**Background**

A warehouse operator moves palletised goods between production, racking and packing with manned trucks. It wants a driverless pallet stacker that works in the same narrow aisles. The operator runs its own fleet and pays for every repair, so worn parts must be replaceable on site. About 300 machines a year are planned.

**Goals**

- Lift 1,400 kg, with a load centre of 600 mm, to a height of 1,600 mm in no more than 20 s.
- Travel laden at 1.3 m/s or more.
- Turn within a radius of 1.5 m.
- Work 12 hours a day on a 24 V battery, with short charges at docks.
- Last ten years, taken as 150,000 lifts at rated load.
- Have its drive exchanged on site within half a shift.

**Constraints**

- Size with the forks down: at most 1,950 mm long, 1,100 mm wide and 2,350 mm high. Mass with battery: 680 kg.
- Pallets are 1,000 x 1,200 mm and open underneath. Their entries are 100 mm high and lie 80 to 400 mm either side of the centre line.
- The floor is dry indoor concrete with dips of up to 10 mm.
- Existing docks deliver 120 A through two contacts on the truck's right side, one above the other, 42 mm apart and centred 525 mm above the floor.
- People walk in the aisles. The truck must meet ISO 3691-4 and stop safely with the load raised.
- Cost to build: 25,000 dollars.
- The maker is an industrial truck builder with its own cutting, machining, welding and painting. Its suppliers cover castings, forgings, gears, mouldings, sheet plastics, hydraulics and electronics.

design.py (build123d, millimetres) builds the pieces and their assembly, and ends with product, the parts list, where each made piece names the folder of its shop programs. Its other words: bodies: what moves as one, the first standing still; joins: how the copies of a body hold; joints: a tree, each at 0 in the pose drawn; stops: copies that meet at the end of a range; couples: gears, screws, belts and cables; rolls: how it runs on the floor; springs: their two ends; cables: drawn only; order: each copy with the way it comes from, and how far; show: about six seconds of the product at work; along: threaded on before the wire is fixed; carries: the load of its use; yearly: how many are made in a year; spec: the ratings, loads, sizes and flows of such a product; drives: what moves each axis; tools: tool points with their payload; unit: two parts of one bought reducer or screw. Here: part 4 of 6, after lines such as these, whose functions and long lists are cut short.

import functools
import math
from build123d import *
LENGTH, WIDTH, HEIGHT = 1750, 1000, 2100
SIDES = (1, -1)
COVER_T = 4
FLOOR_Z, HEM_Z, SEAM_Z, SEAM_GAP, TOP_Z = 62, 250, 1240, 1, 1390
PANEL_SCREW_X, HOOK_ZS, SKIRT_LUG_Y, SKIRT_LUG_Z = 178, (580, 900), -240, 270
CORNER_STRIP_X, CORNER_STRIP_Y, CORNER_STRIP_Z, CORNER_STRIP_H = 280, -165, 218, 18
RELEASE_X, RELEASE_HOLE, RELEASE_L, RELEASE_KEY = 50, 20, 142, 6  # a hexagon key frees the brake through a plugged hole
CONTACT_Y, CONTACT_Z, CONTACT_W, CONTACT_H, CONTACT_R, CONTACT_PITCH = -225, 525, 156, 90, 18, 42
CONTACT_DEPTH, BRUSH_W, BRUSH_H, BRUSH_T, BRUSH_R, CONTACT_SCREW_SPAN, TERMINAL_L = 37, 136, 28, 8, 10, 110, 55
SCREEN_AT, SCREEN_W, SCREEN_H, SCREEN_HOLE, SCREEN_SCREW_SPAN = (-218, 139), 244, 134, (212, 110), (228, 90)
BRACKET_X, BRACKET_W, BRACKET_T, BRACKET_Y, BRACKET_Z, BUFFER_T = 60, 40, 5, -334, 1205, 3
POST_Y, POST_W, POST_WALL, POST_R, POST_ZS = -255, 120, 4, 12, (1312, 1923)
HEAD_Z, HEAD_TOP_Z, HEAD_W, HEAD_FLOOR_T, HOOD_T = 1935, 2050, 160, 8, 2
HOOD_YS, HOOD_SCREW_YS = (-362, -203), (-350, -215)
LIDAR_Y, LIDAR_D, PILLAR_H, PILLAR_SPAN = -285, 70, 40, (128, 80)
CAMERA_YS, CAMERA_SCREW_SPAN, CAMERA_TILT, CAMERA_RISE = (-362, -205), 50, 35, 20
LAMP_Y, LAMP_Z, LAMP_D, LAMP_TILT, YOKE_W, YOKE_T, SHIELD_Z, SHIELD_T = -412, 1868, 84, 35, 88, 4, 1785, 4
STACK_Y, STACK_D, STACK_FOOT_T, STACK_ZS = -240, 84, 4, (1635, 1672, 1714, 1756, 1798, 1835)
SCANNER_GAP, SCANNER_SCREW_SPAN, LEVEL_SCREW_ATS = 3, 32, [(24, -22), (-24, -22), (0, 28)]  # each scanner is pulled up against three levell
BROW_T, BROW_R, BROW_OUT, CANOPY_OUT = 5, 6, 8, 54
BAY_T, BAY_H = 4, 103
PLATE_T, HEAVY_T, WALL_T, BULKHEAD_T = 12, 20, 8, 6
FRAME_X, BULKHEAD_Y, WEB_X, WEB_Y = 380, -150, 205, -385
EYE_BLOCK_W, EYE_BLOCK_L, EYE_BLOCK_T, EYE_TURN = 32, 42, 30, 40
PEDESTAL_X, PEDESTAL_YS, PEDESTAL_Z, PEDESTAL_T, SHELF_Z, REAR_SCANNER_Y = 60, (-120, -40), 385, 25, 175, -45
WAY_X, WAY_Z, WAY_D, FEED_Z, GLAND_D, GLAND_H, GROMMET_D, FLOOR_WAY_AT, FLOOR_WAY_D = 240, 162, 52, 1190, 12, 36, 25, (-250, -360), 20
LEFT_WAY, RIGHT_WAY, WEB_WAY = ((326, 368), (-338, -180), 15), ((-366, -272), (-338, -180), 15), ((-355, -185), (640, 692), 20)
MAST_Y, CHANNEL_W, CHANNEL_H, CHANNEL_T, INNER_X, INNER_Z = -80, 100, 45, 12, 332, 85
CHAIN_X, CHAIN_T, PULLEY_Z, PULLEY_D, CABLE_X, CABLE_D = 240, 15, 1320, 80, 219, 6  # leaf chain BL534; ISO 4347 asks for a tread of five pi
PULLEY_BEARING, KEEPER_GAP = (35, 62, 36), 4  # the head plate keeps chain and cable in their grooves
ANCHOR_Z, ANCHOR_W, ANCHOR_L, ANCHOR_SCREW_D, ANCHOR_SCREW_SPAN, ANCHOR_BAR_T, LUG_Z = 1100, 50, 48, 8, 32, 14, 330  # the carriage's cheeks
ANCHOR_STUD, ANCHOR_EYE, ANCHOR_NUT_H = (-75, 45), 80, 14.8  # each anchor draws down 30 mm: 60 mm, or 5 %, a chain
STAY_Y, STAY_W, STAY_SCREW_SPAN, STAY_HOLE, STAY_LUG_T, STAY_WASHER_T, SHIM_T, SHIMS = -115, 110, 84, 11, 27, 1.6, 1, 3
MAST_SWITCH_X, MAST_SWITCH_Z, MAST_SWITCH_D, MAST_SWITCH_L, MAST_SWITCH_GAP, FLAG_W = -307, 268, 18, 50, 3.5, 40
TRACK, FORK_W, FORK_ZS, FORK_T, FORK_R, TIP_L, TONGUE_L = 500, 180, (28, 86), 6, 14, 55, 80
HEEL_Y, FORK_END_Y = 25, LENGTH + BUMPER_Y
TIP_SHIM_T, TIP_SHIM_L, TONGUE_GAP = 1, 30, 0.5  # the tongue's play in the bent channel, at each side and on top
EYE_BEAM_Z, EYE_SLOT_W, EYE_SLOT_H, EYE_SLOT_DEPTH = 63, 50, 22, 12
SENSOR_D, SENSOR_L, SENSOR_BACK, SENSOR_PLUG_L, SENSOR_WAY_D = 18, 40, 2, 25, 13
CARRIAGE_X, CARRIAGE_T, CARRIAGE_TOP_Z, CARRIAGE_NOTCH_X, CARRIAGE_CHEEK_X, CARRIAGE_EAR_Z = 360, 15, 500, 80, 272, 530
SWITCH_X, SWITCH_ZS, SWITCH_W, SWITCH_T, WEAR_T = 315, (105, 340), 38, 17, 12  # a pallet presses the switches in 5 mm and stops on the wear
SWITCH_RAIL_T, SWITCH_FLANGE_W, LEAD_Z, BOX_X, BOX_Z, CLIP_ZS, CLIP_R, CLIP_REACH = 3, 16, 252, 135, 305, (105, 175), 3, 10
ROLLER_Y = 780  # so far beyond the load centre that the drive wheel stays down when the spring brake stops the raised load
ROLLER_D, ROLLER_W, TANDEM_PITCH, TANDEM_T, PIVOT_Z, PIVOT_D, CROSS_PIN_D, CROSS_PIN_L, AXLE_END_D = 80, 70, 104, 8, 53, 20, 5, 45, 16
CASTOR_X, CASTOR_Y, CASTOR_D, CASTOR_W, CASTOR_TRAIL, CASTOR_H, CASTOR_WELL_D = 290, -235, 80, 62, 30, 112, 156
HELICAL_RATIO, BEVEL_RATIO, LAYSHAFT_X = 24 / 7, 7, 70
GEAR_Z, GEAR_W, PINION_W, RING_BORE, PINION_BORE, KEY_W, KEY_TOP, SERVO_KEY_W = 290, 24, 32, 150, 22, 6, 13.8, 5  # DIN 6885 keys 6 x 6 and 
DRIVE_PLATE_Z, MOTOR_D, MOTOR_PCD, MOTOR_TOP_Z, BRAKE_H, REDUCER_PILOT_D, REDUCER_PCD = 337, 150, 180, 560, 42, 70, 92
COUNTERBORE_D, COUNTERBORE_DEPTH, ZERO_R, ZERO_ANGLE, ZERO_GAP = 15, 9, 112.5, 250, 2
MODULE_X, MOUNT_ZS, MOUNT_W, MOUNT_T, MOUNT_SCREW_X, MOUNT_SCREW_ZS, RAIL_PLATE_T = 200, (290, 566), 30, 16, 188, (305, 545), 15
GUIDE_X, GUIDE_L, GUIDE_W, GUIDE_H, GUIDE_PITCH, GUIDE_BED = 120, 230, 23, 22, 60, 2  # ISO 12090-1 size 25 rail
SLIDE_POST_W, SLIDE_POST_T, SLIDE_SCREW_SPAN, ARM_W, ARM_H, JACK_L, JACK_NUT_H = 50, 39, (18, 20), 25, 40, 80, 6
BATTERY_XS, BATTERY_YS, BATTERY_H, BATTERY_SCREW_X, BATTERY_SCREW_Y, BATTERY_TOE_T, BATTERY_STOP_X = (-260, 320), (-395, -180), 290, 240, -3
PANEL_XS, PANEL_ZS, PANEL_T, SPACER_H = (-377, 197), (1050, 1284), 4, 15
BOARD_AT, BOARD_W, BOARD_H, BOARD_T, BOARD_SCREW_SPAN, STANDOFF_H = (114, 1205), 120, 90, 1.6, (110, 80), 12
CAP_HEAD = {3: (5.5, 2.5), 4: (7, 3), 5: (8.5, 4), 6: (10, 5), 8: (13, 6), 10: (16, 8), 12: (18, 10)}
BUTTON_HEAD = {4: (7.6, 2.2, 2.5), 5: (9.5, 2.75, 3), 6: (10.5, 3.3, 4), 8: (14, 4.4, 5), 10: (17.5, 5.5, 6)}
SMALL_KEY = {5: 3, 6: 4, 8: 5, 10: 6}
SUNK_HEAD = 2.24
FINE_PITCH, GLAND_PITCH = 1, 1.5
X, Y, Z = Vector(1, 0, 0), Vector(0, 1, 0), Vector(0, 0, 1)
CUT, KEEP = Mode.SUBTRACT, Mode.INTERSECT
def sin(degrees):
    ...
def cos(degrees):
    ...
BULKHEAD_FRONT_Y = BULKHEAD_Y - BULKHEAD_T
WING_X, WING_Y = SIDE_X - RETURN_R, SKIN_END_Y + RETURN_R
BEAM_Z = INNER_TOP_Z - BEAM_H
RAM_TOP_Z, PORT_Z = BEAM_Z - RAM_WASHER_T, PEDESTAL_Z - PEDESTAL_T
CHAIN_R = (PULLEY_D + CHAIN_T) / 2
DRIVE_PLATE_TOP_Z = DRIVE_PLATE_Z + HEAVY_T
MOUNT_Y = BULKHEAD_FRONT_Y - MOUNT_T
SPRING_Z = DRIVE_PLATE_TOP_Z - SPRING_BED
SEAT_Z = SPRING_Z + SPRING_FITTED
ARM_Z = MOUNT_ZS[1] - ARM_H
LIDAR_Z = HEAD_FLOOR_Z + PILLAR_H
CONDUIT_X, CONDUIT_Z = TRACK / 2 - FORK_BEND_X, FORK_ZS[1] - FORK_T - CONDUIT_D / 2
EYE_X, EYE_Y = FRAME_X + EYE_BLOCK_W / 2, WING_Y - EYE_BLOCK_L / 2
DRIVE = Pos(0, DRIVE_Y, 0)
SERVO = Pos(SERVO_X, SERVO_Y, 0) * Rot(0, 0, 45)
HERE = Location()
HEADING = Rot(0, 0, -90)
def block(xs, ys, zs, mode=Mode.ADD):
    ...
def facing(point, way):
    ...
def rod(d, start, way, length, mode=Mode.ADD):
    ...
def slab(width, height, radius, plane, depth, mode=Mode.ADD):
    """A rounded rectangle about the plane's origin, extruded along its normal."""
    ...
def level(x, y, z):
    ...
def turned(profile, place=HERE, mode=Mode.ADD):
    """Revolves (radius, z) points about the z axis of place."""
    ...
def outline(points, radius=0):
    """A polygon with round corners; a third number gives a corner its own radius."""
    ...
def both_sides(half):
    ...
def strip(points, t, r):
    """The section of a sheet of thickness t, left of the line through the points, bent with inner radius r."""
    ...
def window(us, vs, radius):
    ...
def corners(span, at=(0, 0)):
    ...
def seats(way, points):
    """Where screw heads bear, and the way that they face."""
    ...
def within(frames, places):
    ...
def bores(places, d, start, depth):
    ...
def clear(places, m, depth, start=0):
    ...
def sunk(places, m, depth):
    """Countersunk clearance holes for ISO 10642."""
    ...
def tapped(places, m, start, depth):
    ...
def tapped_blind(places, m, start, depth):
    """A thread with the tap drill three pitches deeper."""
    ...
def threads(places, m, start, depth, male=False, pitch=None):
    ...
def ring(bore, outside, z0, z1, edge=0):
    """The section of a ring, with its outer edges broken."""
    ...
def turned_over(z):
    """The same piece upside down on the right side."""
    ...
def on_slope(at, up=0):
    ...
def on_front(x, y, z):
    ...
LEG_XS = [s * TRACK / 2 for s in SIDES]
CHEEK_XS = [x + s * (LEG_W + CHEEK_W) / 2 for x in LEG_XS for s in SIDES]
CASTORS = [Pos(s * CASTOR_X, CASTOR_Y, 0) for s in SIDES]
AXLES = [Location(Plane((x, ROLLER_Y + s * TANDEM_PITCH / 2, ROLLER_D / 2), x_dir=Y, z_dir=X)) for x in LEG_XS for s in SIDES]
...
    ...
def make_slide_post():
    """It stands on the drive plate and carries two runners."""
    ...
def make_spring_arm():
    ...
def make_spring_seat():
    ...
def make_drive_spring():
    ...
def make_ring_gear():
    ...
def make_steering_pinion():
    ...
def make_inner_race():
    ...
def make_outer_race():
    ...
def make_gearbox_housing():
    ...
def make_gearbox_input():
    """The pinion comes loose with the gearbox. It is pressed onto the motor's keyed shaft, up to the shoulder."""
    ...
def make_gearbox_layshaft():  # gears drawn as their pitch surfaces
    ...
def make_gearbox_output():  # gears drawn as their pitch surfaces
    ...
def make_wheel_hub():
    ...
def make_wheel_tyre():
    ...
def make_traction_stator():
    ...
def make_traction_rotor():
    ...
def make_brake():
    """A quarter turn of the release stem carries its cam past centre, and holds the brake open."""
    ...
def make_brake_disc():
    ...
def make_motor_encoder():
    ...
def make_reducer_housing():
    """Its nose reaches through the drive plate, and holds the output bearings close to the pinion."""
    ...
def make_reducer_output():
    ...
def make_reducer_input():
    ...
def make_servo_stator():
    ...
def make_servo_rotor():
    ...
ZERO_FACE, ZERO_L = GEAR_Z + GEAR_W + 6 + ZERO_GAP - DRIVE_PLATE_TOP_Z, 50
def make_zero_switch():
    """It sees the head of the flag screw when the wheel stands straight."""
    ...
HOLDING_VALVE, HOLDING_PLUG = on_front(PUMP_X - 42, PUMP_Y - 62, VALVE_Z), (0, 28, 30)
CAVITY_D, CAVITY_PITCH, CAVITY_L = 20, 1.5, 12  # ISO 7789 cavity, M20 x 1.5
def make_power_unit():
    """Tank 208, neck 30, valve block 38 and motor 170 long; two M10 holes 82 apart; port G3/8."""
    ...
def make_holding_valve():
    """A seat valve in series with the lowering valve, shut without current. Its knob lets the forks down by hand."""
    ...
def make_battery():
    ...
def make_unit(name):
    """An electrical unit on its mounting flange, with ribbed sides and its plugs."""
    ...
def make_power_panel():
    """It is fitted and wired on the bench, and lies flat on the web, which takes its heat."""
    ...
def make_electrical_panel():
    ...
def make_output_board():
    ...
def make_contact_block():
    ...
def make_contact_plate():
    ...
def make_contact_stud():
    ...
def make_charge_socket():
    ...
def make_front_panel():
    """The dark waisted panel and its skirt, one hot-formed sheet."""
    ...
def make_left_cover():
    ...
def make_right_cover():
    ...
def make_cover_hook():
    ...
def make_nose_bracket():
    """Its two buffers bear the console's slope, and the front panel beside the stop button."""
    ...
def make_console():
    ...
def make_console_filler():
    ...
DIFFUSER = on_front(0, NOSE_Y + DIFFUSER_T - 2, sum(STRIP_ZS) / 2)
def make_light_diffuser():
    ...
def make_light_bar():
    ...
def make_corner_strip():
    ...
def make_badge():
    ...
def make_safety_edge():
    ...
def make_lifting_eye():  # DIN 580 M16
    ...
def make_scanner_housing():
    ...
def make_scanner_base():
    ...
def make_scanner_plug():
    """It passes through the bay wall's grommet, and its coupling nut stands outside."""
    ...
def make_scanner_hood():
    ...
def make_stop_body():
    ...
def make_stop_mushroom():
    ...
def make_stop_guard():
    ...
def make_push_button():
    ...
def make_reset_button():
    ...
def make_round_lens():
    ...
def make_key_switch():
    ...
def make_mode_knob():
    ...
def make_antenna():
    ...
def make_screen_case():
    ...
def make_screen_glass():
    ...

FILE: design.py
# ---------------------------------------------------------------- post and head

def make_post():
    with BuildPart() as part:
        with BuildSketch(level(0, POST_Y, POST_ZS[0])):
            RectangleRounded(POST_W, POST_W, POST_R)
            RectangleRounded(POST_W - 2 * POST_WALL, POST_W - 2 * POST_WALL, POST_R - POST_WALL, mode=CUT)
        extrude(amount=POST_ZS[1] - POST_ZS[0])
        tapped(SHIELD_SEATS, 4, SHIELD_T, POST_WALL)
        tapped(within([STACK], STACK_SEATS), 4, STACK_FOOT_T, POST_WALL)
        rod(14, (POST_W / 2, STACK_Y, STACK_ZS[0] + 18), -X, POST_WALL, CUT)
        bores(GROMMETS[2:], GROMMET_D, 0, POST_WALL)
    return part.part


def make_post_flange():
    with BuildPart() as part:
        with BuildSketch(level(0, POST_Y, POST_ZS[0])):
            RectangleRounded(190, 150, 12)
            RectangleRounded(84, 90, 20, mode=CUT)
        extrude(amount=-PLATE_T)
        clear(POST_SEATS, 8, PLATE_T)
    return part.part


def make_post_cap():
    with BuildPart() as part:
        with BuildSketch(level(0, POST_Y, HEAD_Z)):
            RectangleRounded(POST_W, POST_W, POST_R)
            RectangleRounded(56, 90, 15, mode=CUT)
        extrude(amount=-PLATE_T)
        tapped(HEAD_SEATS, 6, HEAD_FLOOR_T, PLATE_T)
    return part.part


def make_head_floor():
    with BuildPart() as part:
        with BuildSketch(Plane.XY.offset(HEAD_Z)):
            add(outline(both_sides([(HEAD_W / 2 - HOOD_T, -380), (HEAD_W / 2 - HOOD_T, -186)]), 6))
            window((-28, 28), (POST_Y - 45, POST_Y + 30), 15)
        extrude(amount=HEAD_FLOOR_T)
        clear(HEAD_SEATS, 6, HEAD_FLOOR_T)
        clear(YOKE_SEATS, 5, HEAD_FLOOR_T, YOKE_T)
        sunk(CAMERA_SEATS, 5, HEAD_FLOOR_T)
        tapped(PILLARS, 5, 0, HEAD_FLOOR_T)
        tapped_blind(HOOD_SEATS, 4, HOOD_T, 10)
    return part.part


def make_head_hood():
    front, rear = HOOD_YS
    top, low, bend = HEAD_TOP_Z, HEAD_Z - 3, 2 * HOOD_T
    with BuildPart() as part:
        with BuildSketch(Plane.XZ.offset(150)):
            add(strip([(HEAD_W / 2, low), (HEAD_W / 2, top), (-HEAD_W / 2, top), (-HEAD_W / 2, low)], HOOD_T, HOOD_T))
        extrude(amount=260)
        with BuildSketch(Plane.YZ):
            add(outline([(front, top + 1), (front, top - 8), (front - 33, low + 32, 12), (front - 5, low, 8), (rear + 12, low, 8), (rear + 34, low + 26, 12), (rear, top - 8), (rear, top + 1)]))
        extrude(amount=HEAD_W, both=True, mode=KEEP)
        with BuildSketch(Plane.YZ):
            add(strip([(rear + 16, top - 32), (rear + 6, top), (front - 6, top), (front - 16, top - 32)], HOOD_T, HOOD_T))
        extrude(amount=HEAD_W / 2 - bend - 2, both=True)
        rod(LIDAR_D + 6, (0, LIDAR_Y, top), -Z, HOOD_T, CUT)
        clear(HOOD_SEATS, 4, HOOD_T)
    return part.part


LIDAR_RING_Z = HEAD_TOP_Z + 8


def make_lidar():
    with BuildPart() as part:
        slab(PILLAR_SPAN[0] + 16, 100, 6, level(0, 0, LIDAR_Z), 6)
        slab(106, 100, 10, level(0, 0, LIDAR_Z), 60)
        rod(LIDAR_D, (0, 0, LIDAR_Z), Z, LIDAR_RING_Z - LIDAR_Z)
        rod(16, (0, 0, LIDAR_Z), -Z, PLUG_H)
        clear([Pos(x, y, LIDAR_Z + 6) for x, y in corners(PILLAR_SPAN)], 5, 6)
    return part.part


def make_lidar_ring():
    return revolved([(0, LIDAR_RING_Z), (LIDAR_D / 2, LIDAR_RING_Z), (LIDAR_D / 2, HEIGHT - 3), (LIDAR_D / 2 - 3, HEIGHT), (0, HEIGHT)])


CAMERA_PLUG = (0, 20, 12)
CAMERA_SCREWS = seats(-Z, [(s * CAMERA_SCREW_SPAN / 2, 0, 0) for s in SIDES])


def make_camera():
    face = Plane((0, -8, 36), x_dir=X, z_dir=(0, -cos(CAMERA_TILT), -sin(CAMERA_TILT)))
    with BuildPart() as part:
        slab(124, 29, 13, face.offset(-12), 26)
        block((-34, 34), (-12, 12), (0, 34))
        for x, d in ((-46, 14), (-8, 11), (16, 17), (46, 14)):
            rod(d, face.from_local_coords((x, 0, 14)), -face.z_dir, 2, CUT)
        rod(10, CAMERA_PLUG, -Y, 10)
        bores(CAMERA_SCREWS, 5, 0, 12)
    return part.part


def make_lamp_yoke():
    y, z = CAMERA_YS[0], HEAD_Z
    with BuildPart() as part:
        with BuildSketch(Plane.XZ.offset(330)):
            add(strip(both_sides([(YOKE_W / 2 + YOKE_T, LAMP_Z - 20), (YOKE_W / 2 + YOKE_T, z)]), YOKE_T, YOKE_T))
        extrude(amount=110)
        with BuildSketch(Plane.YZ):
            add(outline([(y + 16, z + 1), (y - 16, z + 1), (y - 16, z - 18, 8), (LAMP_Y - 19, LAMP_Z - 1, 11), (LAMP_Y + 1, LAMP_Z - 19, 11), (y + 16, z - 30, 15)]))
        extrude(amount=YOKE_W, both=True, mode=KEEP)
        clear(YOKE_SEATS, 5, YOKE_T)
        clear(LAMP_SEATS, 6, YOKE_T)
    return part.part


LAMP_SCREWS = [LAMP.inverse() * seat for seat in LAMP_SEATS]


def make_lamp_body():
    r = LAMP_D / 2
    with BuildPart() as part:
        fins = [(radius, z + dz) for z in range(-26, -8, 6) for radius, dz in ((r - 3, 0), (r - 3, 3), (r - 8, 3), (r - 8, 6))]
        turned([(0, -35), (r - 14, -35), *fins, (r, -8), (r, 28), (0, 28)])
        rod(16, (-YOKE_W / 2, 0, 0), X, YOKE_W)
        bores(LAMP_SCREWS, 6, YOKE_T, 12)
    return part.part


def make_lamp_lens():
    with BuildPart() as part:
        turned(ring(0, LAMP_D - 4, 28, 38))
        fillet(part.edges().group_by(Axis.Z)[-1], 8)
    return part.part


def make_lamp_shield():
    y = POST_Y - POST_W / 2
    with BuildPart() as part:
        with BuildSketch(Plane.YZ):
            add(strip([(y, SHIELD_Z - 42), (y, SHIELD_Z), (y - 95, SHIELD_Z), (y - 125, SHIELD_Z + 12)], SHIELD_T, SHIELD_T))
        extrude(amount=LAMP_D / 2, both=True)
        clear(SHIELD_SEATS, 4, SHIELD_T)
    return part.part


def stack_tier(zs, grow=0):
    with BuildSketch(Plane.XY.offset(zs[0])) as sketch:
        add(outline([(6, -STACK_D / 2 - grow), (80 + grow, -STACK_D / 2 - grow, 36), (80 + grow, STACK_D / 2 + grow, 36), (6, STACK_D / 2 + grow)]))
    extrude(sketch.sketch, amount=zs[1] - zs[0])


def make_stack_case():
    with BuildPart() as part:
        block((0, 6), (-STACK_D / 2 - 1, STACK_D / 2 + 1), (STACK_ZS[0], STACK_ZS[-1]))
        stack_tier(STACK_ZS[:2], 1)
        stack_tier(STACK_ZS[-2:], 1)
        slab(22, STACK_ZS[-1] - STACK_ZS[0] + 34, 8, Plane((0, 0, (STACK_ZS[0] + STACK_ZS[-1]) / 2), x_dir=Y, z_dir=X), STACK_FOOT_T)
        for y in range(-24, 25, 12):
            block((70, 90), (y - 2, y + 2), (STACK_ZS[-2] + 10, STACK_ZS[-1] - 10), CUT)
        clear(STACK_SEATS, 4, STACK_FOOT_T)
    return part.part


def make_stack_lens():
    with BuildPart() as part:
        stack_tier((0, STACK_ZS[2] - STACK_ZS[1]))
    return part.part


# ---------------------------------------------------------------- standard parts

def socket(af, top, depth):
    with BuildSketch(Plane.XY.offset(top)) as sketch:
        RegularPolygon(af / 2, 6, major_radius=False)
    extrude(sketch.sketch, amount=-depth, mode=CUT)


@functools.cache
def make_screw(standard, m, length):
    shank = [(0, -length), (m / 2 - 0.1 * m, -length), (m / 2, 0.1 * m - length)]
    with BuildPart() as part:
        if standard == "ISO4762":
            d, af = CAP_HEAD[m]
            turned([*shank, (m / 2, 0), (d / 2, 0), (d / 2, 0.9 * m), (d / 2 - 0.1 * m, m), (0, m)])
            socket(af, m, 0.55 * m)
        elif standard == "ISO7380":
            d, k, af = BUTTON_HEAD[m]
            turned([*shank, (m / 2, 0), (d / 2, 0), (d / 2, 0.15 * k), (0.43 * d, 0.5 * k), (0.25 * d, k), (0, k)])
            socket(af, k, 0.6 * k)
        elif standard == "ISO10642":
            turned([*shank, (m / 2, (1 - SUNK_HEAD) * m / 2), (SUNK_HEAD * m / 2, 0), (0, 0)])
            socket(SMALL_KEY[m], 0, 0.4 * m)
        else:
            turned([*shank, (m / 2, 0), (0, 0)])
            socket(m / 2, 0, 0.6 * m)
    return part.part


def hexagon(af, height):
    with BuildSketch() as sketch:
        RegularPolygon(af / 2, 6, major_radius=False)
    extrude(sketch.sketch, amount=height)


def make_nut(m, af, height):
    with BuildPart() as part:
        hexagon(af, height)
        rod(m, (0, 0, 0), Z, height, CUT)
    return part.part


def make_grommet(hole, wall):
    r = hole / 2
    return revolved([(r - 3, 2), (r + 1, 2), (r + 1.5, 0), (r, 0), (r, -wall), (r + 1.5, -wall), (r + 0.5, -wall - 2), (r - 3, -wall - 2)])


def make_blanking_plug(hole, wall):
    r = hole / 2
    return revolved([(0, 1), (r, 1), (r + 1.5, 0), (r, 0), (r, -wall), (r + 1, -wall - 0.5), (r - 0.5, -wall - 2), (r - 2, -wall - 2), (r - 2, -1), (0, -1)])


def make_edge_trim(way):
    """A rubber channel round a window in a plate."""
    (us, vs, radius), wall = way, WALL_T if way is WEB_WAY else PLATE_T
    width, height = us[1] - us[0], vs[1] - vs[0]
    at = lambda z: level(sum(us) / 2, sum(vs) / 2, z)
    with BuildPart() as part:
        slab(width, height, radius, at(0), wall)
        for z in (-1.5, wall):
            slab(width + 4, height + 4, radius + 2, at(z), 1.5)
        slab(width - 3, height - 3, radius - 1.5, at(-1.5), wall + 3, CUT)
    return part.part


def make_lead_clip():
    """It holds a tip sensor's lead flat against the heel."""
    with BuildPart() as part:
        block((0, CLIP_REACH + 5), (-5, 5), (0, 2))
        rod(2 * CLIP_R, (0, -5, CLIP_R), Y, 10)
        rod(4, (0, -5, CLIP_R), Y, 10, CUT)
        clear([CLIP_SEAT], 4, 2)
    return part.part


def make_gland():
    """An elbow, which leads the carriage feed up to its pulley."""
    reach = MAST_Y - CHAIN_R - BULKHEAD_Y
    r = reach - 4
    with BuildPart() as part:
        hexagon(15, 4)
        rod(GLAND_D, (0, 0, 0), -Z, BULKHEAD_T)
        rod(15, (0, r, reach), Y, GLAND_H - r)
        rod(CABLE_D + 0.5, (0, 0, 4), -Z, BULKHEAD_T + 4, CUT)
        rod(CABLE_D + 0.5, (0, r, reach), Y, GLAND_H - r, CUT)
        with BuildSketch(Plane.XY.offset(4)):
            Circle(GLAND_D / 2)
            Circle(CABLE_D / 2 + 0.25, mode=CUT)
        revolve(axis=Axis((0, r, 4), -X), revolution_arc=90)
    return part.part


def make_spacer(m, af, height, stud):
    with BuildPart() as part:
        hexagon(af, height)
        rod(m, (0, 0, 0), -Z, stud)
        rod(m, (0, 0, height), -Z, 10, CUT)
    return part.part


# ---------------------------------------------------------------- screws: standard, size, length and seats

# The screws of wheels, drive unit and mast are class 10.9 and go in with thread locker, which is not listed
CAP, BUTTON, SUNK, GRUB = "ISO4762", "ISO7380", "ISO10642", "ISO4026"
AT_SERVO, AT_WHEEL = DRIVE * SERVO, DRIVE * WHEEL
SCREWS = {
    "Castor screw": (BUTTON, 10, 16, within(CASTORS, CASTOR_SEATS)),
    "Outer race screw": (CAP, 8, 50, within([DRIVE], OUTER_RACE_SEATS)),
    "Flag screw": (CAP, 6, 8, [DRIVE * FLAG_SEAT]),
    "Inner race screw": (CAP, 8, 25, within([DRIVE], INNER_RACE_SEATS)),
    "Motor screw": (CAP, 8, 25, within([DRIVE], MOTOR_SEATS)),
    "Brake screw": (CAP, 5, 50, within([DRIVE], BRAKE_SEATS)),
    "Encoder screw": (CAP, 3, 8, within([DRIVE], ENCODER_SEATS)),
    "Reducer screw": (CAP, 6, 20, within([AT_SERVO], REDUCER_SEATS)),
    "Servo screw": (CAP, 4, 16, within([AT_SERVO], SERVO_SEATS)),
    "Wheel screw": (CAP, 10, 25, within([AT_WHEEL], WHEEL_SEATS)),
    "Pinion screw": (BUTTON, 8, 16, [AT_SERVO * PINION_SEAT]),
    "Rail screw": (CAP, 6, 25, within(GUIDES, GUIDE_SEATS)),
    "Runner screw": (CAP, 6, 45, within(SLIDE_POSTS, RUNNER_SEATS)),
    "Slide post screw": (CAP, 10, 35, within(SLIDE_POSTS, SLIDE_SEATS)),
    "Arm screw": (CAP, 10, 35, within(SPRINGS, ARM_SEATS)),
    "Jack screw": (GRUB, 12, JACK_L, within(SPRINGS, [JACK_SEAT])),
    "Module screw": (CAP, 10, 30, MOUNT_SEATS),
    "Beam screw": (SUNK, 10, 30, BEAM_SEATS),
    "Ram keeper screw": (CAP, 6, 50, [RAM_SEAT]),
    "Anchor screw": (CAP, ANCHOR_SCREW_D, 70, within(ANCHOR_BLOCKS, ANCHOR_SEATS)),
    "Stay screw": (CAP, 8, 80, within(STAY_SEATS, [Pos(0, 0, STAY_WASHER_T)])),
    "Strap top screw": (CAP, 5, 16, STRAP_TOP_SEATS),
    "Strap foot screw": (BUTTON, 5, 10, STRAP_FOOT_SEATS),
    "Height encoder screw": (CAP, 5, 12, WIRE_SEATS),
    "Scanner screw": (BUTTON, 5, 16, within(SCANNERS, SCANNER_SEATS)),
    "Levelling screw": (GRUB, 5, BROW_T + SCANNER_GAP, within(SCANNERS, LEVEL_SEATS)),
    "Pump screw": (SUNK, 10, 25, PUMP_SEATS),
    "Battery screw": (CAP, 8, 25, within(DECKS[:1], BATTERY_SEATS)),
    "Controller screw": (CAP, 5, 8, unit_screws(WEB_UNITS)),
    "Power panel screw": (CAP, 6, 12, POWER_SEATS),
    "Socket block screw": (CAP, 5, 12, unit_screws(DECK_UNITS)),
    "Bracket screw": (BUTTON, 6, 16, within(BRACKETS, BRACKET_SEATS)),
    "Unit screw": (CAP, 4, 8, unit_screws(PANEL_UNITS)),
    "Junction screw": (BUTTON, 5, 10, unit_screws(["Junction box"])),
    "Panel screw": (CAP, 6, 10, within(SPACERS, [Pos(0, 0, SPACER_H + PANEL_T)])),
    "Board screw": (CAP, 3, 8, within(STANDOFFS, [Pos(0, 0, STANDOFF_H + BOARD_T)])),
    "Contact block screw": (CAP, 6, 20, within([CONTACT], CONTACT_SEATS)),
    "Socket screw": (CAP, 5, 12, within([SOCKET], SOCKET_SEATS)),
    "Post screw": (CAP, 8, 25, POST_SEATS),
    "Head screw": (CAP, 6, 20, HEAD_SEATS),
    "Lidar screw": (CAP, 5, 12, within(PILLARS, [Pos(0, 0, PILLAR_H + 6)])),
    "Yoke screw": (BUTTON, 5, 20, YOKE_SEATS),
    "Camera screw": (SUNK, 5, 16, CAMERA_SEATS),
    "Hood screw": (BUTTON, 4, 10, HOOD_SEATS),
    "Lamp screw": (BUTTON, 6, 12, LAMP_SEATS),
    "Shield screw": (BUTTON, 4, 8, SHIELD_SEATS),
    "Stack light screw": (BUTTON, 4, 8, within([STACK], STACK_SEATS)),
    "Console screw": (BUTTON, 5, 12, CONSOLE_SEATS),
    "Filler screw": (BUTTON, 5, 12, FILLER_SEATS),

    "Screen screw": (CAP, 4, 10, within([on_slope(SCREEN_AT)], SCREEN_SEATS)),
    "Front panel screw": (SUNK, 5, 16, [*within(DECKS, DECK_SEATS), *SKIRT_SEATS]),
    "Cover screw": (BUTTON, 5, 12, [*COVER_SEATS[1], *COVER_SEATS[-1]]),
    "Tip screw": (SUNK, 5, 20, within(FORKS, TIP_SEATS)),
    "Sensor set screw": (GRUB, 5, 12, within(FORKS, [SENSOR_SEAT])),
    "Switch screw": (BUTTON, 5, 10, within(SWITCHES, SWITCH_SEATS)),
    "Wear plate screw": (SUNK, 5, 20, [*WEAR_SEATS[1], *WEAR_SEATS[-1]]),
    "Clip screw": (BUTTON, 4, 8, within(CLIPS, [CLIP_SEAT])),
}


def copies(piece, places):
    return [place * piece for place in places]


def screws(name):
    return copies(make_screw(*SCREWS[name][:3]), SCREWS[name][3])


def turned_round(y):
    """The same piece turned end for end, on the right side."""
    return Pos(0, y, 0) * Rot(0, 0, 180) * Pos(0, -y, 0)


def pair(x, y=0):
    return [Pos(x, y, 0), Pos(-x, y, 0) * Rot(0, 0, 180)]


def side_by_side(x, t):
    return [Pos(x, 0, 0), Pos(-x - t, 0, 0)]


if __name__ == "__main__":
    load_inner, load_outer = bearing_rings(20, 47, 14)
    pulley_inner, pulley_outer = bearing_rings(*PULLEY_BEARING)
    roller_inner, roller_outer = make_mast_roller_rings()
    stack_lens = make_stack_lens()
    assembly = Compound(children=[
        HERE * make_foot_beam(),  # Foot beam-1
        *copies(make_leg(), FORKS),  # Leg
        *copies(make_leg_cheek(), [Pos(x, 0, 0) for x in CHEEK_XS]),  # Leg cheek
        *copies(make_leg_nose(), FORKS),  # Leg nose
        *copies(make_outer_upright(), within(pair(FRAME_X, MAST_Y), [Rot(0, 0, 90)])),  # Outer upright
        HERE * make_base_plate(),  # Base plate-1
        HERE * make_bumper_carrier(),  # Bumper carrier-1
        HERE * make_bulkhead(),  # Bulkhead-1
        HERE * make_pump_web(),  # Pump web-1
        HERE * make_controller_web(),  # Controller web-1
        *copies(make_castor_deck(), [HERE, turned_over(CASTOR_H + PLATE_T / 2)]),  # Castor deck
        *copies(make_mount_bar(), [HERE, turned_round(MOUNT_Y + MOUNT_T / 2)]),  # Mount bar
        *copies(make_bay_wall(), [HERE, RIGHT_BAY]),  # Bay wall
        HERE * make_left_brow(),  # Left brow-1
        HERE * make_right_brow(),  # Right brow-1
        *copies(make_deck(), DECKS),  # Deck
        HERE * make_top_deck(),  # Top deck-1
        HERE * make_console_rail(),  # Console rail-1
        HERE * make_anchor_bar(),  # Anchor bar-1
        *copies(make_anchor_stop(), ANCHOR_BLOCKS),  # Anchor stop
        *copies(make_battery_stop(), [Pos(s * BATTERY_STOP_X, 0, 0) for s in SIDES]),  # Battery stop
        *copies(make_side_wall(), side_by_side(FRAME_X, WALL_T)),  # Side wall
        *copies(make_rear_wing(), [HERE, turned_round(WING_Y - WALL_T / 2)]),  # Rear wing
        *copies(make_eye_block(), [Pos(s * EYE_X, EYE_Y, TOP_Z) for s in SIDES]),  # Eye block
        *copies(make_skirt_lug(), [HERE, turned_over(SKIRT_LUG_Z)]),  # Skirt lug
        *copies(make_pedestal_cheek(), side_by_side(PEDESTAL_X, PLATE_T)),  # Pedestal cheek
        HERE * make_scanner_shelf(),  # Scanner shelf-1
        HERE * make_pedestal_deck(),  # Pedestal deck-1
        *copies(make_tandem_plate(), TANDEM_PLATES),  # Tandem plate
        *copies(make_tandem_bush(), within(TANDEM_PLATES, [BUSH_SEAT])),  # Tandem bush
        *copies(make_roller_axle(), AXLES),  # Roller axle
        *copies(make_load_roller(), AXLES),  # Load roller
        *copies(load_inner, LOAD_BEARINGS),  # Load bearing inner
        *copies(load_outer, LOAD_BEARINGS),  # Load bearing outer
        *copies(make_tandem_pin(), [Pos(x, ROLLER_Y, PIVOT_Z) * Rot(0, 90, 0) for x in LEG_XS]),  # Tandem pin
        *copies(revolved(ring(3, CROSS_PIN_D, -CROSS_PIN_L / 2, CROSS_PIN_L / 2, 0.5)), [Pos(s * (TRACK / 2 + CROSS_PIN_X), ROLLER_Y, PIVOT_Z) for s in SIDES]),  # Cross pin
        *copies(make_castor_plate(), CASTORS),  # Castor plate
        *copies(make_castor_fork(), CASTORS),  # Castor fork
        *copies(make_castor_wheel(), within(CASTORS, [facing((0, CASTOR_TRAIL, CASTOR_D / 2), X)])),  # Castor wheel
        *screws("Castor screw"),  # Castor screw
        *copies(make_inner_upright(), within(pair(INNER_X, MAST_Y), [Rot(0, 0, 90)])),  # Inner upright
        HERE * make_head_plate(),  # Head plate-1
        HERE * make_mast_tie(),  # Mast tie-1
        *copies(make_roller_stub(), STUBS),  # Roller stub
        *copies(roller_inner, STUBS),  # Mast roller inner
        *copies(roller_outer, STUBS),  # Mast roller outer
        *copies(make_pad_shim(), STUBS),  # Pad shim
        *copies(make_thrust_pad(), STUBS),  # Thrust pad
        HERE * make_ram_beam(),  # Ram beam-1
        *copies(make_pulley_stub(), PULLEYS),  # Pulley stub
        *copies(make_chain_pulley(), PULLEYS),  # Chain pulley
        *copies(pulley_inner, PULLEY_BEARINGS),  # Pulley bearing inner
        *copies(pulley_outer, PULLEY_BEARINGS),  # Pulley bearing outer
        *copies(make_circlip(), PULLEYS),  # Circlip
        *screws("Beam screw"),  # Beam screw
        Pos(0, MAST_Y, 0) * revolved(ring(20, 36, RAM_TOP_Z, BEAM_Z)),  # Ram washer-1
        *screws("Ram keeper screw"),  # Ram keeper screw
        HERE * make_cylinder_barrel(),  # Cylinder barrel-1
        Pos(0, MAST_Y, 0) * make_cylinder_ram(),  # Cylinder ram-1
        Pos(0, MAST_Y, PORT_Z) * make_burst_valve(),  # Burst valve-1
        HERE * make_cylinder_stay(),  # Cylinder stay-1
        *copies(make_stay_shim(), [Pos(0, k * SHIM_T, 0) for k in range(SHIMS)]),  # Stay shim
        *copies(make_stay_washer(), STAY_SEATS),  # Stay washer
        *screws("Stay screw"),  # Stay screw
        *copies(make_anchor_block(), ANCHOR_BLOCKS),  # Anchor block
        *screws("Anchor screw"),  # Anchor screw
        *copies(make_chain_anchor(), ANCHORS),  # Chain anchor
        *copies(make_nut(16, 24, ANCHOR_NUT_H), ANCHOR_NUTS),  # Anchor nut
        HERE * make_guard_strap(),  # Guard strap-1
        *screws("Strap top screw"),  # Strap top screw
        *screws("Strap foot screw"),  # Strap foot screw
        HERE * make_height_encoder(),  # Height encoder-1
        *screws("Height encoder screw"),  # Height encoder screw
        WIRE_END * make_wire_end(),  # Wire end-1
        MAST_SWITCH * make_mast_switch(),  # Mast switch-1
        MAST_SWITCH * make_nut(MAST_SWITCH_D, 24, 4),  # Mast switch nut-1
        HERE * make_carriage_plate(),  # Carriage plate-1
        HERE * make_left_heel(),  # Left heel-1
        HERE * make_right_heel(),  # Right heel-1
        *copies(make_carriage_cheek(), side_by_side(CARRIAGE_CHEEK_X, PLATE_T)),  # Carriage cheek
        *copies(make_chain_lug(), [HERE, turned_over(LUG_Z + HEAVY_T / 2)]),  # Chain lug
        *copies(make_fork(), FORKS),  # Fork
        *copies(make_fork_rib(), within(FORKS, [Pos(s * (FORK_W / 2 - FORK_T - HEAVY_T / 2), 0, 0) for s in SIDES])),  # Fork rib
        *copies(make_fork_conduit(), [Pos(s * CONDUIT_X, 0, CONDUIT_Z) for s in SIDES]),  # Fork conduit
        *copies(make_fork_tip(), FORKS),  # Fork tip
        *copies(make_tip_shim(), within(FORKS, side_by_side(TONGUE_X, TIP_SHIM_T))),  # Tip shim
        *screws("Tip screw"),  # Tip screw
        *copies(make_tip_sensor(), seats(Y, [(x, FORK_END_Y - SENSOR_BACK, EYE_BEAM_Z) for x in LEG_XS])),  # Tip sensor
        *screws("Sensor set screw"),  # Sensor set screw
        *copies(make_pallet_switch(), SWITCHES),  # Pallet switch
        *screws("Switch screw"),  # Switch screw
        *copies(make_wear_plate(), [HERE, turned_round(HEEL_Y + WEAR_T / 2)]),  # Wear plate
        *screws("Wear plate screw"),  # Wear plate screw
        *copies(make_lead_clip(), CLIPS),  # Lead clip
        *screws("Clip screw"),  # Clip screw
        UNITS["Junction box"][0] * make_unit("Junction box"),  # Junction box-1
        *screws("Junction screw"),  # Junction screw
        FEED_CLAMP * make_feed_spring(),  # Feed spring-1
        FEED_CLAMP * make_feed_clamp(),  # Feed clamp-1
        DRIVE * make_gearbox_housing(),  # Gearbox housing-1
        DRIVE * make_gearbox_input(),  # Gearbox input-1
        DRIVE * Pos(LAYSHAFT_X, 0, 0) * make_gearbox_layshaft(),  # Gearbox layshaft-1
        AT_WHEEL * make_gearbox_output(),  # Gearbox output-1
        AT_WHEEL * make_wheel_hub(),  # Wheel hub-1
        AT_WHEEL * make_wheel_tyre(),  # Wheel tyre-1
        *screws("Wheel screw"),  # Wheel screw
        DRIVE * make_ring_gear(),  # Ring gear-1
        *screws("Flag screw"),  # Flag screw
        DRIVE * make_outer_race(),  # Outer race-1
        DRIVE * make_inner_race(),  # Inner race-1
        *screws("Outer race screw"),  # Outer race screw
        DRIVE * make_drive_plate(),  # Drive plate-1
        *screws("Inner race screw"),  # Inner race screw
        HERE * make_rail_plate(),  # Rail plate-1
        *screws("Module screw"),  # Module screw
        *copies(make_guide_rail(), GUIDES),  # Guide rail
        *screws("Rail screw"),  # Rail screw
        *copies(make_guide_runner(), RUNNERS),  # Guide runner
        *copies(make_slide_post(), SLIDE_POSTS),  # Slide post
        *screws("Runner screw"),  # Runner screw
        *screws("Slide post screw"),  # Slide post screw
        *copies(make_drive_spring(), within(SPRINGS, [Pos(0, 0, SPRING_Z)])),  # Drive spring
        *copies(make_spring_seat(), within(SPRINGS, [Pos(0, 0, SEAT_Z)])),  # Spring seat
        *copies(make_spring_arm(), SPRINGS),  # Spring arm
        *screws("Arm screw"),  # Arm screw
        *screws("Jack screw"),  # Jack screw
        *copies(make_nut(12, 18, JACK_NUT_H), within(SPRINGS, [Pos(0, 0, ARM_Z - JACK_NUT_H)])),  # Jack nut
        AT_SERVO * make_reducer_housing(),  # Reducer housing-1
        DRIVE * PINION * make_reducer_output(),  # Reducer output-1
        AT_SERVO * make_reducer_input(),  # Reducer input-1
        *screws("Reducer screw"),  # Reducer screw
        DRIVE * PINION * make_steering_pinion(),  # Steering pinion-1
        AT_SERVO * revolved(ring(8.4, 28, GEAR_Z - 2, GEAR_Z)),  # Pinion washer-1
        *screws("Pinion screw"),  # Pinion screw
        AT_SERVO * make_servo_stator(),  # Servo stator-1
        AT_SERVO * make_servo_rotor(),  # Servo rotor-1
        *screws("Servo screw"),  # Servo screw
        DRIVE * Pos(*ZERO_AT, DRIVE_PLATE_TOP_Z) * make_zero_switch(),  # Zero switch-1
        DRIVE * Pos(*ZERO_AT, DRIVE_PLATE_TOP_Z) * make_nut(12, 18, 6),  # Zero switch nut-1
        DRIVE * make_traction_stator(),  # Traction stator-1
        DRIVE * make_traction_rotor(),  # Traction rotor-1
        *screws("Motor screw"),  # Motor screw
        DRIVE * make_brake(),  # Brake-1
        DRIVE * make_brake_disc(),  # Brake disc-1
        *screws("Brake screw"),  # Brake screw
        DRIVE * make_motor_encoder(),  # Motor encoder-1
        *screws("Encoder screw"),  # Encoder screw
        HERE * make_power_unit(),  # Power unit-1
        HOLDING_VALVE * make_holding_valve(),  # Holding valve-1
        *screws("Pump screw"),  # Pump screw
        HERE * make_battery(),  # Battery-1
        *screws("Battery screw"),  # Battery screw
        HERE * make_power_panel(),  # Power panel-1
        *screws("Power panel screw"),  # Power panel screw
        UNITS["Traction controller"][0] * make_unit("Traction controller"),  # Traction controller-1
        UNITS["Pump controller"][0] * make_unit("Pump controller"),  # Pump controller-1
        UNITS["Steering drive"][0] * make_unit("Steering drive"),  # Steering drive-1
        UNITS["Main contactor"][0] * make_unit("Main contactor"),  # Main contactor-1
        UNITS["Second contactor"][0] * make_unit("Second contactor"),  # Second contactor-1
        UNITS["Precharge resistor"][0] * make_unit("Precharge resistor"),  # Precharge resistor-1
        UNITS["Charge contactor"][0] * make_unit("Charge contactor"),  # Charge contactor-1
        UNITS["Return contactor"][0] * make_unit("Return contactor"),  # Return contactor-1
        UNITS["Fuse block"][0] * make_unit("Fuse block"),  # Fuse block-1
        *screws("Controller screw"),  # Controller screw
        HERE * make_electrical_panel(),  # Electrical panel-1
        *copies(make_spacer(6, 10, SPACER_H, BULKHEAD_T), SPACERS),  # Panel spacer
        *screws("Panel screw"),  # Panel screw
        UNITS["Computer"][0] * make_unit("Computer"),  # Computer-1
        UNITS["Safety controller"][0] * make_unit("Safety controller"),  # Safety controller-1
        UNITS["Router"][0] * make_unit("Router"),  # Router-1
        UNITS["Converter"][0] * make_unit("Converter"),  # Converter-1
        UNITS["Inertial sensor"][0] * make_unit("Inertial sensor"),  # Inertial sensor-1
        UNITS["Sounder"][0] * make_unit("Sounder"),  # Sounder-1
        *screws("Unit screw"),  # Unit screw
        UNITS["Left sockets"][0] * make_unit("Left sockets"),  # Left sockets-1
        UNITS["Right sockets"][0] * make_unit("Right sockets"),  # Right sockets-1
        *screws("Socket block screw"),  # Socket block screw
        *copies(revolved(ring(3, 4.2, 0, STANDOFF_H)), STANDOFFS),  # Standoff
        BOARD * make_output_board(),  # Output board-1
        *screws("Board screw"),  # Board screw
        CONTACT * make_contact_block(),  # Contact block-1
        *copies(make_contact_plate(), within([CONTACT], BRUSHES)),  # Contact plate
        *copies(make_contact_stud(), within([CONTACT], BRUSHES)),  # Contact stud
        *copies(make_nut(8, 13, 6.8), [CONTACT * Pos(0, s * CONTACT_PITCH / 2, -6.8 * k) for k in (1, 2) for s in SIDES]),  # Contact nut
        *screws("Contact block screw"),  # Contact block screw
        SOCKET * make_charge_socket(),  # Charge socket-1
        *screws("Socket screw"),  # Socket screw
        *copies(make_scanner_base(), SCANNERS),  # Scanner base
        *copies(make_scanner_housing(), SCANNERS),  # Scanner housing
        *copies(make_scanner_hood(), SCANNERS),  # Scanner hood
        *copies(make_scanner_plug(), within(SCANNERS, [SCANNER_SOCKET])),  # Scanner plug
        *screws("Scanner screw"),  # Scanner screw
        *screws("Levelling screw"),  # Levelling screw
        *copies(make_grommet(GROMMET_D, BAY_T), GROMMETS),  # Grommet
        *copies(make_blanking_plug(GROMMET_D, BAY_T), [BAY_HOLES[1], RIGHT_BAY * BAY_HOLES[0]]),  # Blind grommet
        GLAND * make_gland(),  # Feed gland-1
        Pos(*FLOOR_WAY_AT, FLOOR_Z) * make_grommet(FLOOR_WAY_D, PLATE_T),  # Floor grommet-1
        *copies(make_edge_trim(LEFT_WAY), DECKS),  # Left trim
        *copies(make_edge_trim(RIGHT_WAY), DECKS),  # Right trim
        Plane.YZ.offset(-WEB_X - WALL_T).location * make_edge_trim(WEB_WAY),  # Web trim-1
        *copies(make_grommet(WAY_D, BULKHEAD_T), [on_front(s * WAY_X, BULKHEAD_FRONT_Y, WAY_Z) for s in SIDES]),  # Hose grommet
        HERE * make_safety_edge(),  # Safety edge-1
        *copies(make_nose_bracket(), BRACKETS),  # Nose bracket
        *screws("Bracket screw"),  # Bracket screw
        *copies(revolved([(0, 0), (5, 0), (4.2, -BUFFER_T), (0, -BUFFER_T)]), BUFFERS),  # Buffer
        HERE * make_front_panel(),  # Front panel-1
        *screws("Front panel screw"),  # Front panel screw
        RELEASE_PLUG * make_blanking_plug(RELEASE_HOLE, COVER_T),  # Release plug-1
        DIFFUSER * make_light_diffuser(),  # Light diffuser-1
        DIFFUSER * make_light_bar(),  # Light bar-1
        LENS * revolved(ring(22.1, 38, -1, 0)),  # Lens gasket-1
        LENS * make_round_lens(),  # Round lens-1
        HERE * make_badge(),  # Badge-1
        *copies(make_corner_strip(), [HERE, turned_over(CORNER_STRIP_Z)]),  # Corner strip
        HERE * make_left_cover(),  # Left cover-1
        HERE * make_right_cover(),  # Right cover-1
        *copies(make_cover_hook(), [Pos(0, 0, z) * Rot(0, turn, 0) for turn in (0, 180) for z in HOOK_ZS]),  # Cover hook
        *screws("Cover screw"),  # Cover screw
        *copies(make_stop_body(), STOPS),  # Stop body
        *copies(make_stop_mushroom(), STOPS),  # Stop mushroom
        STOPS[0] * make_stop_guard(),  # Stop guard-1
        RESET * make_reset_button(),  # Reset button-1
        HERE * make_console(),  # Console-1
        *screws("Console screw"),  # Console screw
        HERE * make_console_filler(),  # Console filler-1
        *screws("Filler screw"),  # Filler screw
        on_slope(SCREEN_AT) * make_screen_case(),  # Screen case-1
        on_slope(SCREEN_AT) * make_screen_glass(),  # Screen glass-1
        *screws("Screen screw"),  # Screen screw
        CONSOLE_BUTTONS[0] * make_push_button(),  # Start button-1
        CONSOLE_BUTTONS[1] * make_key_switch(),  # Key switch-1
        CONSOLE_BUTTONS[2] * make_mode_knob(),  # Mode knob-1
        *copies(make_push_button(), CONSOLE_BUTTONS[3:]),  # Push button
        ANTENNA * make_antenna(),  # Antenna-1
        *copies(make_nut(22, 27, 5), BUTTON_NUTS),  # Button nut
        *copies(make_lifting_eye(), [Pos(s * EYE_X, EYE_Y, TOP_Z) * Rot(0, 0, EYE_TURN) for s in SIDES]),  # Lifting eye
        HERE * make_post_flange(),  # Post flange-1
        HERE * make_post(),  # Post-1
        HERE * make_post_cap(),  # Post cap-1
        *screws("Post screw"),  # Post screw
        HERE * make_head_floor(),  # Head floor-1
        *screws("Head screw"),  # Head screw

        *copies(make_camera(), CAMERAS),  # Camera
        *copies(make_spacer(5, 8, CAMERA_RISE, 8), within(CAMERAS[:1], CAMERA_SCREWS)),  # Camera spacer
        *screws("Camera screw"),  # Camera screw
        HERE * make_lamp_yoke(),  # Lamp yoke-1
        *screws("Yoke screw"),  # Yoke screw
        LAMP * make_lamp_body(),  # Lamp body-1
        LAMP * make_lamp_lens(),  # Lamp lens-1
        *screws("Lamp screw"),  # Lamp screw
        *copies(make_spacer(5, 8, PILLAR_H, HEAD_FLOOR_T), PILLARS),  # Lidar pillar
        Pos(0, LIDAR_Y, 0) * make_lidar(),  # Lidar-1
        Pos(0, LIDAR_Y, 0) * make_lidar_ring(),  # Lidar ring-1
        *screws("Lidar screw"),  # Lidar screw
        HERE * make_head_hood(),  # Head hood-1
        *screws("Hood screw"),  # Hood screw
        HERE * make_lamp_shield(),  # Lamp shield-1
        *screws("Shield screw"),  # Shield screw
        STACK * make_stack_case(),  # Stack case-1
        STACK * Pos(0, 0, STACK_ZS[1]) * stack_lens,  # Red tier-1
        STACK * Pos(0, 0, STACK_ZS[2]) * stack_lens,  # Amber tier-1
        STACK * Pos(0, 0, STACK_ZS[3]) * stack_lens,  # Green tier-1
        *screws("Stack light screw"),  # Stack light screw
    ]).move(HEADING)


# ---------------------------------------------------------------- pieces

S235, S355, DC01 = "mild steel S235", "structural steel S355", "steel DC01"
DARK, ORANGE, BLACK, ZINC = "#3a3d48 paint", "#f25a0c paint", "black plastic", "zinc steel"


def made(material, finish, *names, **more):
    return {name: {"folder": name.lower().replace(" ", "_"), "material": material, "finish": finish, **more} for name in names}


def bought(what, finish, grams, material="steel", **more):
    return {"bought": what, "finish": finish, "material": material, "grams": grams, **more}


def m22():
    return threads([HERE], 22, 0, 16, True, FINE_PITCH)


GEARBOX = "helical-bevel wheel gearbox 24:1, oil-filled, taper roller bearings and lip seals"
MOTOR = "AC traction motor 24 V 1.5 kW, 5 N m, 3000 rpm"
REDUCER = "planetary reducer 40:1, size 75, taper roller bearings for 4.5 kN radial"
SERVO_MOTOR = "servo motor 24 V 400 W, 1.27 N m, with two-channel absolute safety encoder"
SLEWING = "sealed crossed-roller slewing bearing 210 x 25"
CYLINDER = "single-acting lift cylinder 50/40 x 757, 20 MPa, with seal, wiper and guide rings"
CASTOR = "twin-wheel swivel castor, two wheels 80 x 30 of polyurethane on steel, 500 kg, plate 135 x 110 with holes 105 x 80"
DRIVE_WHEEL = "drive wheel 230 x 75, polyurethane on iron, 1120 kg"
BRAKE = "spring-applied brake 24 V 25 W, 10 N m, with latching hand release and its monitoring switch"
SCANNER = "safety laser scanner 24 V 4 W, 270 degrees"
STOP = "emergency stop button 22 mm, two NC contacts"
MAST_ROLLER = "sealed mast roller bearing 35 x 75.2 x 30"
SHEAVE_BEARING = "sealed double-row roller bearing SL04 5007, 35 x 62 x 36"
GUIDE = "sealed ball rail guide size 25, rail 230 long and tapped from below, two runners of 26 kN"
TOUCH = "touch screen 10 inch, 24 V 8 W"
LIDAR = "navigation lidar 24 V 10 W, 360 degrees, with LED ring"
SPOT = "blue LED spot lamp 24 V 10 W"
TOWER = "wall-mount LED stack light 24 V 3 W, three tiers"

PIECES = {
    **made(S355, DARK, "Foot beam", "Leg", "Leg cheek", "Leg nose", "Outer upright", "Inner upright", "Ram beam", "Roller stub", "Pulley stub", "Carriage plate", "Left heel", "Right heel", "Carriage cheek", "Chain lug", "Fork", "Fork rib",
           "Bulkhead", "Anchor bar", "Pump web", "Controller web", "Mount bar", "Pedestal deck", "Guard strap", "Drive plate", "Rail plate"),
    **made(S235, DARK, "Base plate", "Bumper carrier", "Castor deck", "Bay wall", "Left brow", "Right brow", "Deck", "Top deck", "Console rail", "Anchor stop", "Battery stop", "Side wall", "Rear wing", "Eye block", "Skirt lug",
           "Pedestal cheek", "Scanner shelf", "Head plate", "Mast tie", "Fork conduit", "Post flange", "Post", "Post cap", "Head floor", "Lamp yoke", "Lamp shield"),
    **made(S235, ZINC, "Cylinder stay", "Spring seat", "Electrical panel", "Power panel", "Nose bracket"),
    **made(S355, ZINC, "Anchor block", "Tandem plate", "Slide post", "Spring arm"),
    **made(DC01, DARK, "Head hood"),
    **made(S235, "#555b6e paint", "Wear plate"),
    **made("alloy steel 42CrMo4", "blackened steel", "Roller axle", "Tandem pin", "Chain pulley", "Ring gear", "Steering pinion"),
    **made("spring steel", "blackened steel", "Drive spring", "Feed spring"),
    **made("acetal (POM)", "white plastic", "Thrust pad"),
    **made("acetal (POM)", BLACK, "Contact block"),
    **made("copper", "nickel", "Contact plate"),
    **made("aluminium 6061-T6", "aluminium", "Fork tip"),
    **made("galvanised steel DX51D", ZINC, "Stay shim", "Pad shim", "Tip shim"),
    **made("FR4", "green plastic", "Output board"),
    **made("ABS", DARK, "Front panel", "Console", "Console filler"),
    **made("ABS", ORANGE, "Left cover", "Right cover"),
    **made("ABS", BLACK, "Cover hook"),
    **made("ABS", "#b4b0b8 paint", "Badge"),
    **made("acrylic", "#e4e2f0 plastic", "Light diffuser"),
    **{name: {"bought": f"{standard} M{m}x{length}"} for name, (standard, m, length, _) in SCREWS.items()},
    "Anchor nut": {"bought": "ISO4032 M16"},
    "Stay washer": {"bought": "ISO7089 M8"},
    "Zero switch nut": {"bought": "ISO4035 M12x1"},
    "Contact nut": {"bought": "ISO4032 M8"},
    "Jack nut": {"bought": "ISO4035 M12"},
    "Buffer": {"bought": f"FOOT 10x{BUFFER_T}"},
    "Standoff": {"bought": f"STANDOFF M3x{STANDOFF_H}"},
    "Load bearing inner": {"bought": "BEARING 6204"},
    "Load bearing outer": {"bought": "BEARING 6204"},
    "Pulley bearing inner": bought(SHEAVE_BEARING, "steel", 140),
    "Pulley bearing outer": bought(SHEAVE_BEARING, "steel", 330),
    "Mast roller inner": bought(MAST_ROLLER, "steel", 170),
    "Mast roller outer": bought(MAST_ROLLER, "steel", 420),
    "Tandem bush": bought("PTFE-lined flanged bush ISO 3547, 20 x 23 x 11.5, needs no grease", "steel", 13),
    "Cross pin": bought("spring pin ISO 8752 5 x 45", "blackened steel", 4),
    "Lead clip": bought("P-clip for a 4 mm cable", BLACK, 1, "plastic"),
    "Circlip": bought("circlip DIN 471 35 x 1.5", "blackened steel", 4),
    "Ram washer": bought("PTFE-lined thrust washer 20 x 36 x 1.5", "steel", 8),
    "Feed gland": bought("elbow cable gland M12 x 1.5", BLACK, 8, "plastic", threads=threads([HERE], GLAND_D, 0, BULKHEAD_T, True, GLAND_PITCH)),
    "Feed clamp": bought("strain-relief clamp for a 6 mm cable", BLACK, 2, "plastic"),
    "Contact stud": bought("copper threaded stud M8 x 55", "copper", 20, "copper", threads=threads([Pos(0, 0, BRUSH_T)], 8, 0, TERMINAL_L, True)),
    "Wire end": bought("swivel end M5 for a draw wire", "steel", 6, threads=threads([HERE], 5, 0, 7, True)),
    "Guide rail": bought(GUIDE, "steel", 780, threads=threads(GUIDE_SEATS, 6, RAIL_PLATE_T - GUIDE_BED, 13)),
    "Guide runner": bought(GUIDE, "steel", 510, threads=threads(RUNNER_HOLES, 6, 0, 8)),
    "Pinion washer": bought("mudguard washer 8.4 x 28 x 2", ZINC, 9),
    "Load roller": bought("pallet truck roller 80 x 70, polyurethane on steel, bores 47", "#dcd8cc plastic", 900, "polyurethane"),
    "Castor plate": bought(CASTOR, ZINC, 850),
    "Castor fork": bought(CASTOR, ZINC, 650),
    "Castor wheel": bought(CASTOR, "#8a1f1a plastic", 900, "polyurethane"),
    "Chain anchor": bought("leaf chain anchor bolt M16 for BL534", "blackened steel", 220, threads=threads([HERE], 16, -ANCHOR_STUD[1], ANCHOR_STUD[1] - ANCHOR_STUD[0], True)),
    "Cylinder barrel": bought(CYLINDER, DARK, 7000, threads=threads([facing((0, MAST_Y, PORT_Z), -Z)], 16.66, 0, 14, pitch=1.337)),
    "Cylinder ram": bought(CYLINDER, "chrome", 9000),
    "Burst valve": bought("hose-burst valve G3/8, with swivel elbow", ZINC, 190, threads=threads([facing((0, 0, 0), -Z)], 16.66, 0, 12, True, 1.337)),
    "Height encoder": bought("two-channel draw-wire safety encoder 2 m, 24 V, CANopen", "aluminium", 450, "aluminium"),
    "Mast switch": bought("inductive safety switch M18 x 1, 24 V, two outputs", "nickel", 70, threads=threads([HERE], MAST_SWITCH_D, -MAST_SWITCH_END, MAST_SWITCH_L, True, FINE_PITCH)),
    "Mast switch nut": bought("lock nut M18 x 1", "nickel", 8, threads=threads([HERE], MAST_SWITCH_D, -4, 4, pitch=FINE_PITCH)),
    "Tip sensor": bought("photoelectric sensor 24 V, smooth 18 mm barrel, M8 plug", BLACK, 25, "plastic"),
    "Pallet switch": bought("switching edge 235 mm on a flanged rail, 24 V, switches at 2 mm, 7 mm of travel", "black rubber", 180, "aluminium"),
    "Junction box": bought("sensor junction box 24 V, four ports", BLACK, 90, "plastic"),
    "Gearbox housing": bought(GEARBOX, "black paint", 14000, "cast iron", threads=threads(OUTER_RACE_SEATS, 8, 36, 16)),
    "Gearbox input": bought(GEARBOX, "steel", 450),
    "Gearbox layshaft": bought(GEARBOX, "steel", 1900),
    "Gearbox output": bought(GEARBOX, "steel", 3000, threads=threads(WHEEL_SEATS, 10, 14, 15)),
    "Wheel hub": bought(DRIVE_WHEEL, "black paint", 5000, "cast iron"),
    "Wheel tyre": bought(DRIVE_WHEEL, "#e0a010 plastic", 1200, "polyurethane"),
    "Outer race": bought(SLEWING, "steel", 3100),
    "Inner race": bought(SLEWING, "steel", 2900, threads=threads(INNER_RACE_SEATS, 8, HEAVY_T - COUNTERBORE_DEPTH, 18)),
    "Reducer housing": bought(REDUCER, "aluminium", 1700, "aluminium", threads=threads(SERVO_SEATS, 4, 7, 11)),
    "Reducer output": bought(REDUCER, "steel", 900, threads=threads([PINION_SEAT], 8, 2.5, 19)),
    "Reducer input": bought(REDUCER, "steel", 200),
    "Servo stator": bought(SERVO_MOTOR, "black paint", 1100, "aluminium"),
    "Servo rotor": bought(SERVO_MOTOR, "steel", 400),
    "Zero switch": bought("inductive switch M12 x 1, 24 V", "nickel", 30, threads=threads([HERE], 12, -ZERO_FACE - ZERO_L, ZERO_L, True, FINE_PITCH)),
    "Traction stator": bought(MOTOR, "aluminium", 12000, "aluminium", threads=threads(BRAKE_SEATS, 5, BRAKE_H, 11)),
    "Traction rotor": bought(MOTOR, "steel", 5500),
    "Brake": bought(BRAKE, ZINC, 2400, threads=threads(ENCODER_SEATS, 3, 3, 8)),
    "Brake disc": bought(BRAKE, "blackened steel", 250),
    "Motor encoder": bought("sine-cosine safety encoder 5 V, 1024 lines, two outputs", BLACK, 120, "aluminium"),
    "Power unit": bought("hydraulic power unit 24 V 2.2 kW, 2.0 mL, 20 MPa, with 5 L of oil, relief and check valves, proportional lowering valve with flow regulator, and pressure sensor", "grey paint", 20000,
                         threads=[*threads(PUMP_SEATS, 10, WALL_T, 20), *threads([HOLDING_VALVE], CAVITY_D, 0, CAVITY_L + 1, pitch=CAVITY_PITCH)]),
    "Holding valve": bought("solenoid cartridge seat valve M20 x 1.5, 24 V 18 W, 25 MPa, normally closed, with position switch and hand override", BLACK, 350, threads=threads([HERE], CAVITY_D, 0, CAVITY_L, True, CAVITY_PITCH)),
    "Battery": bought("lithium iron phosphate battery 24 V 210 Ah, with protection board, thermistors, remotely switched isolator and disconnect plugs", "#24405e paint", 60000, threads=threads(within(DECKS[:1], BATTERY_SEATS), 8, PLATE_T, 16)),
    "Traction controller": bought("AC motor controller 24 V 200 A, CANopen, with two-channel STO", BLACK, 1700, "aluminium"),
    "Pump controller": bought("DC pump controller 24 V 200 A, CANopen, with proportional valve driver and STO", BLACK, 1000, "aluminium"),
    "Steering drive": bought("servo drive 24 V 60 A peak, CANopen, with two-channel STO", "aluminium", 550, "aluminium"),
    **{name: bought("DC contactor 24 V 250 A, with monitored contact", BLACK, 480) for name in ("Main contactor", "Second contactor", "Charge contactor", "Return contactor")},
    "Precharge resistor": bought("aluminium-housed resistor 15 Ohm 50 W", "aluminium", 40, "aluminium"),
    "Fuse block": bought("fuse block 24 V with minus bar, and fuses of 3 x 160, 50 and 15 A", BLACK, 600, "plastic"),
    **{name: bought(f"passive socket block 24 V, {len(unit[4])} M12 ports", BLACK, 150, "plastic") for name, unit in DECK_UNITS.items()},
    "Computer": bought("fanless navigation computer 24 V 40 W", "aluminium", 1300, "aluminium"),
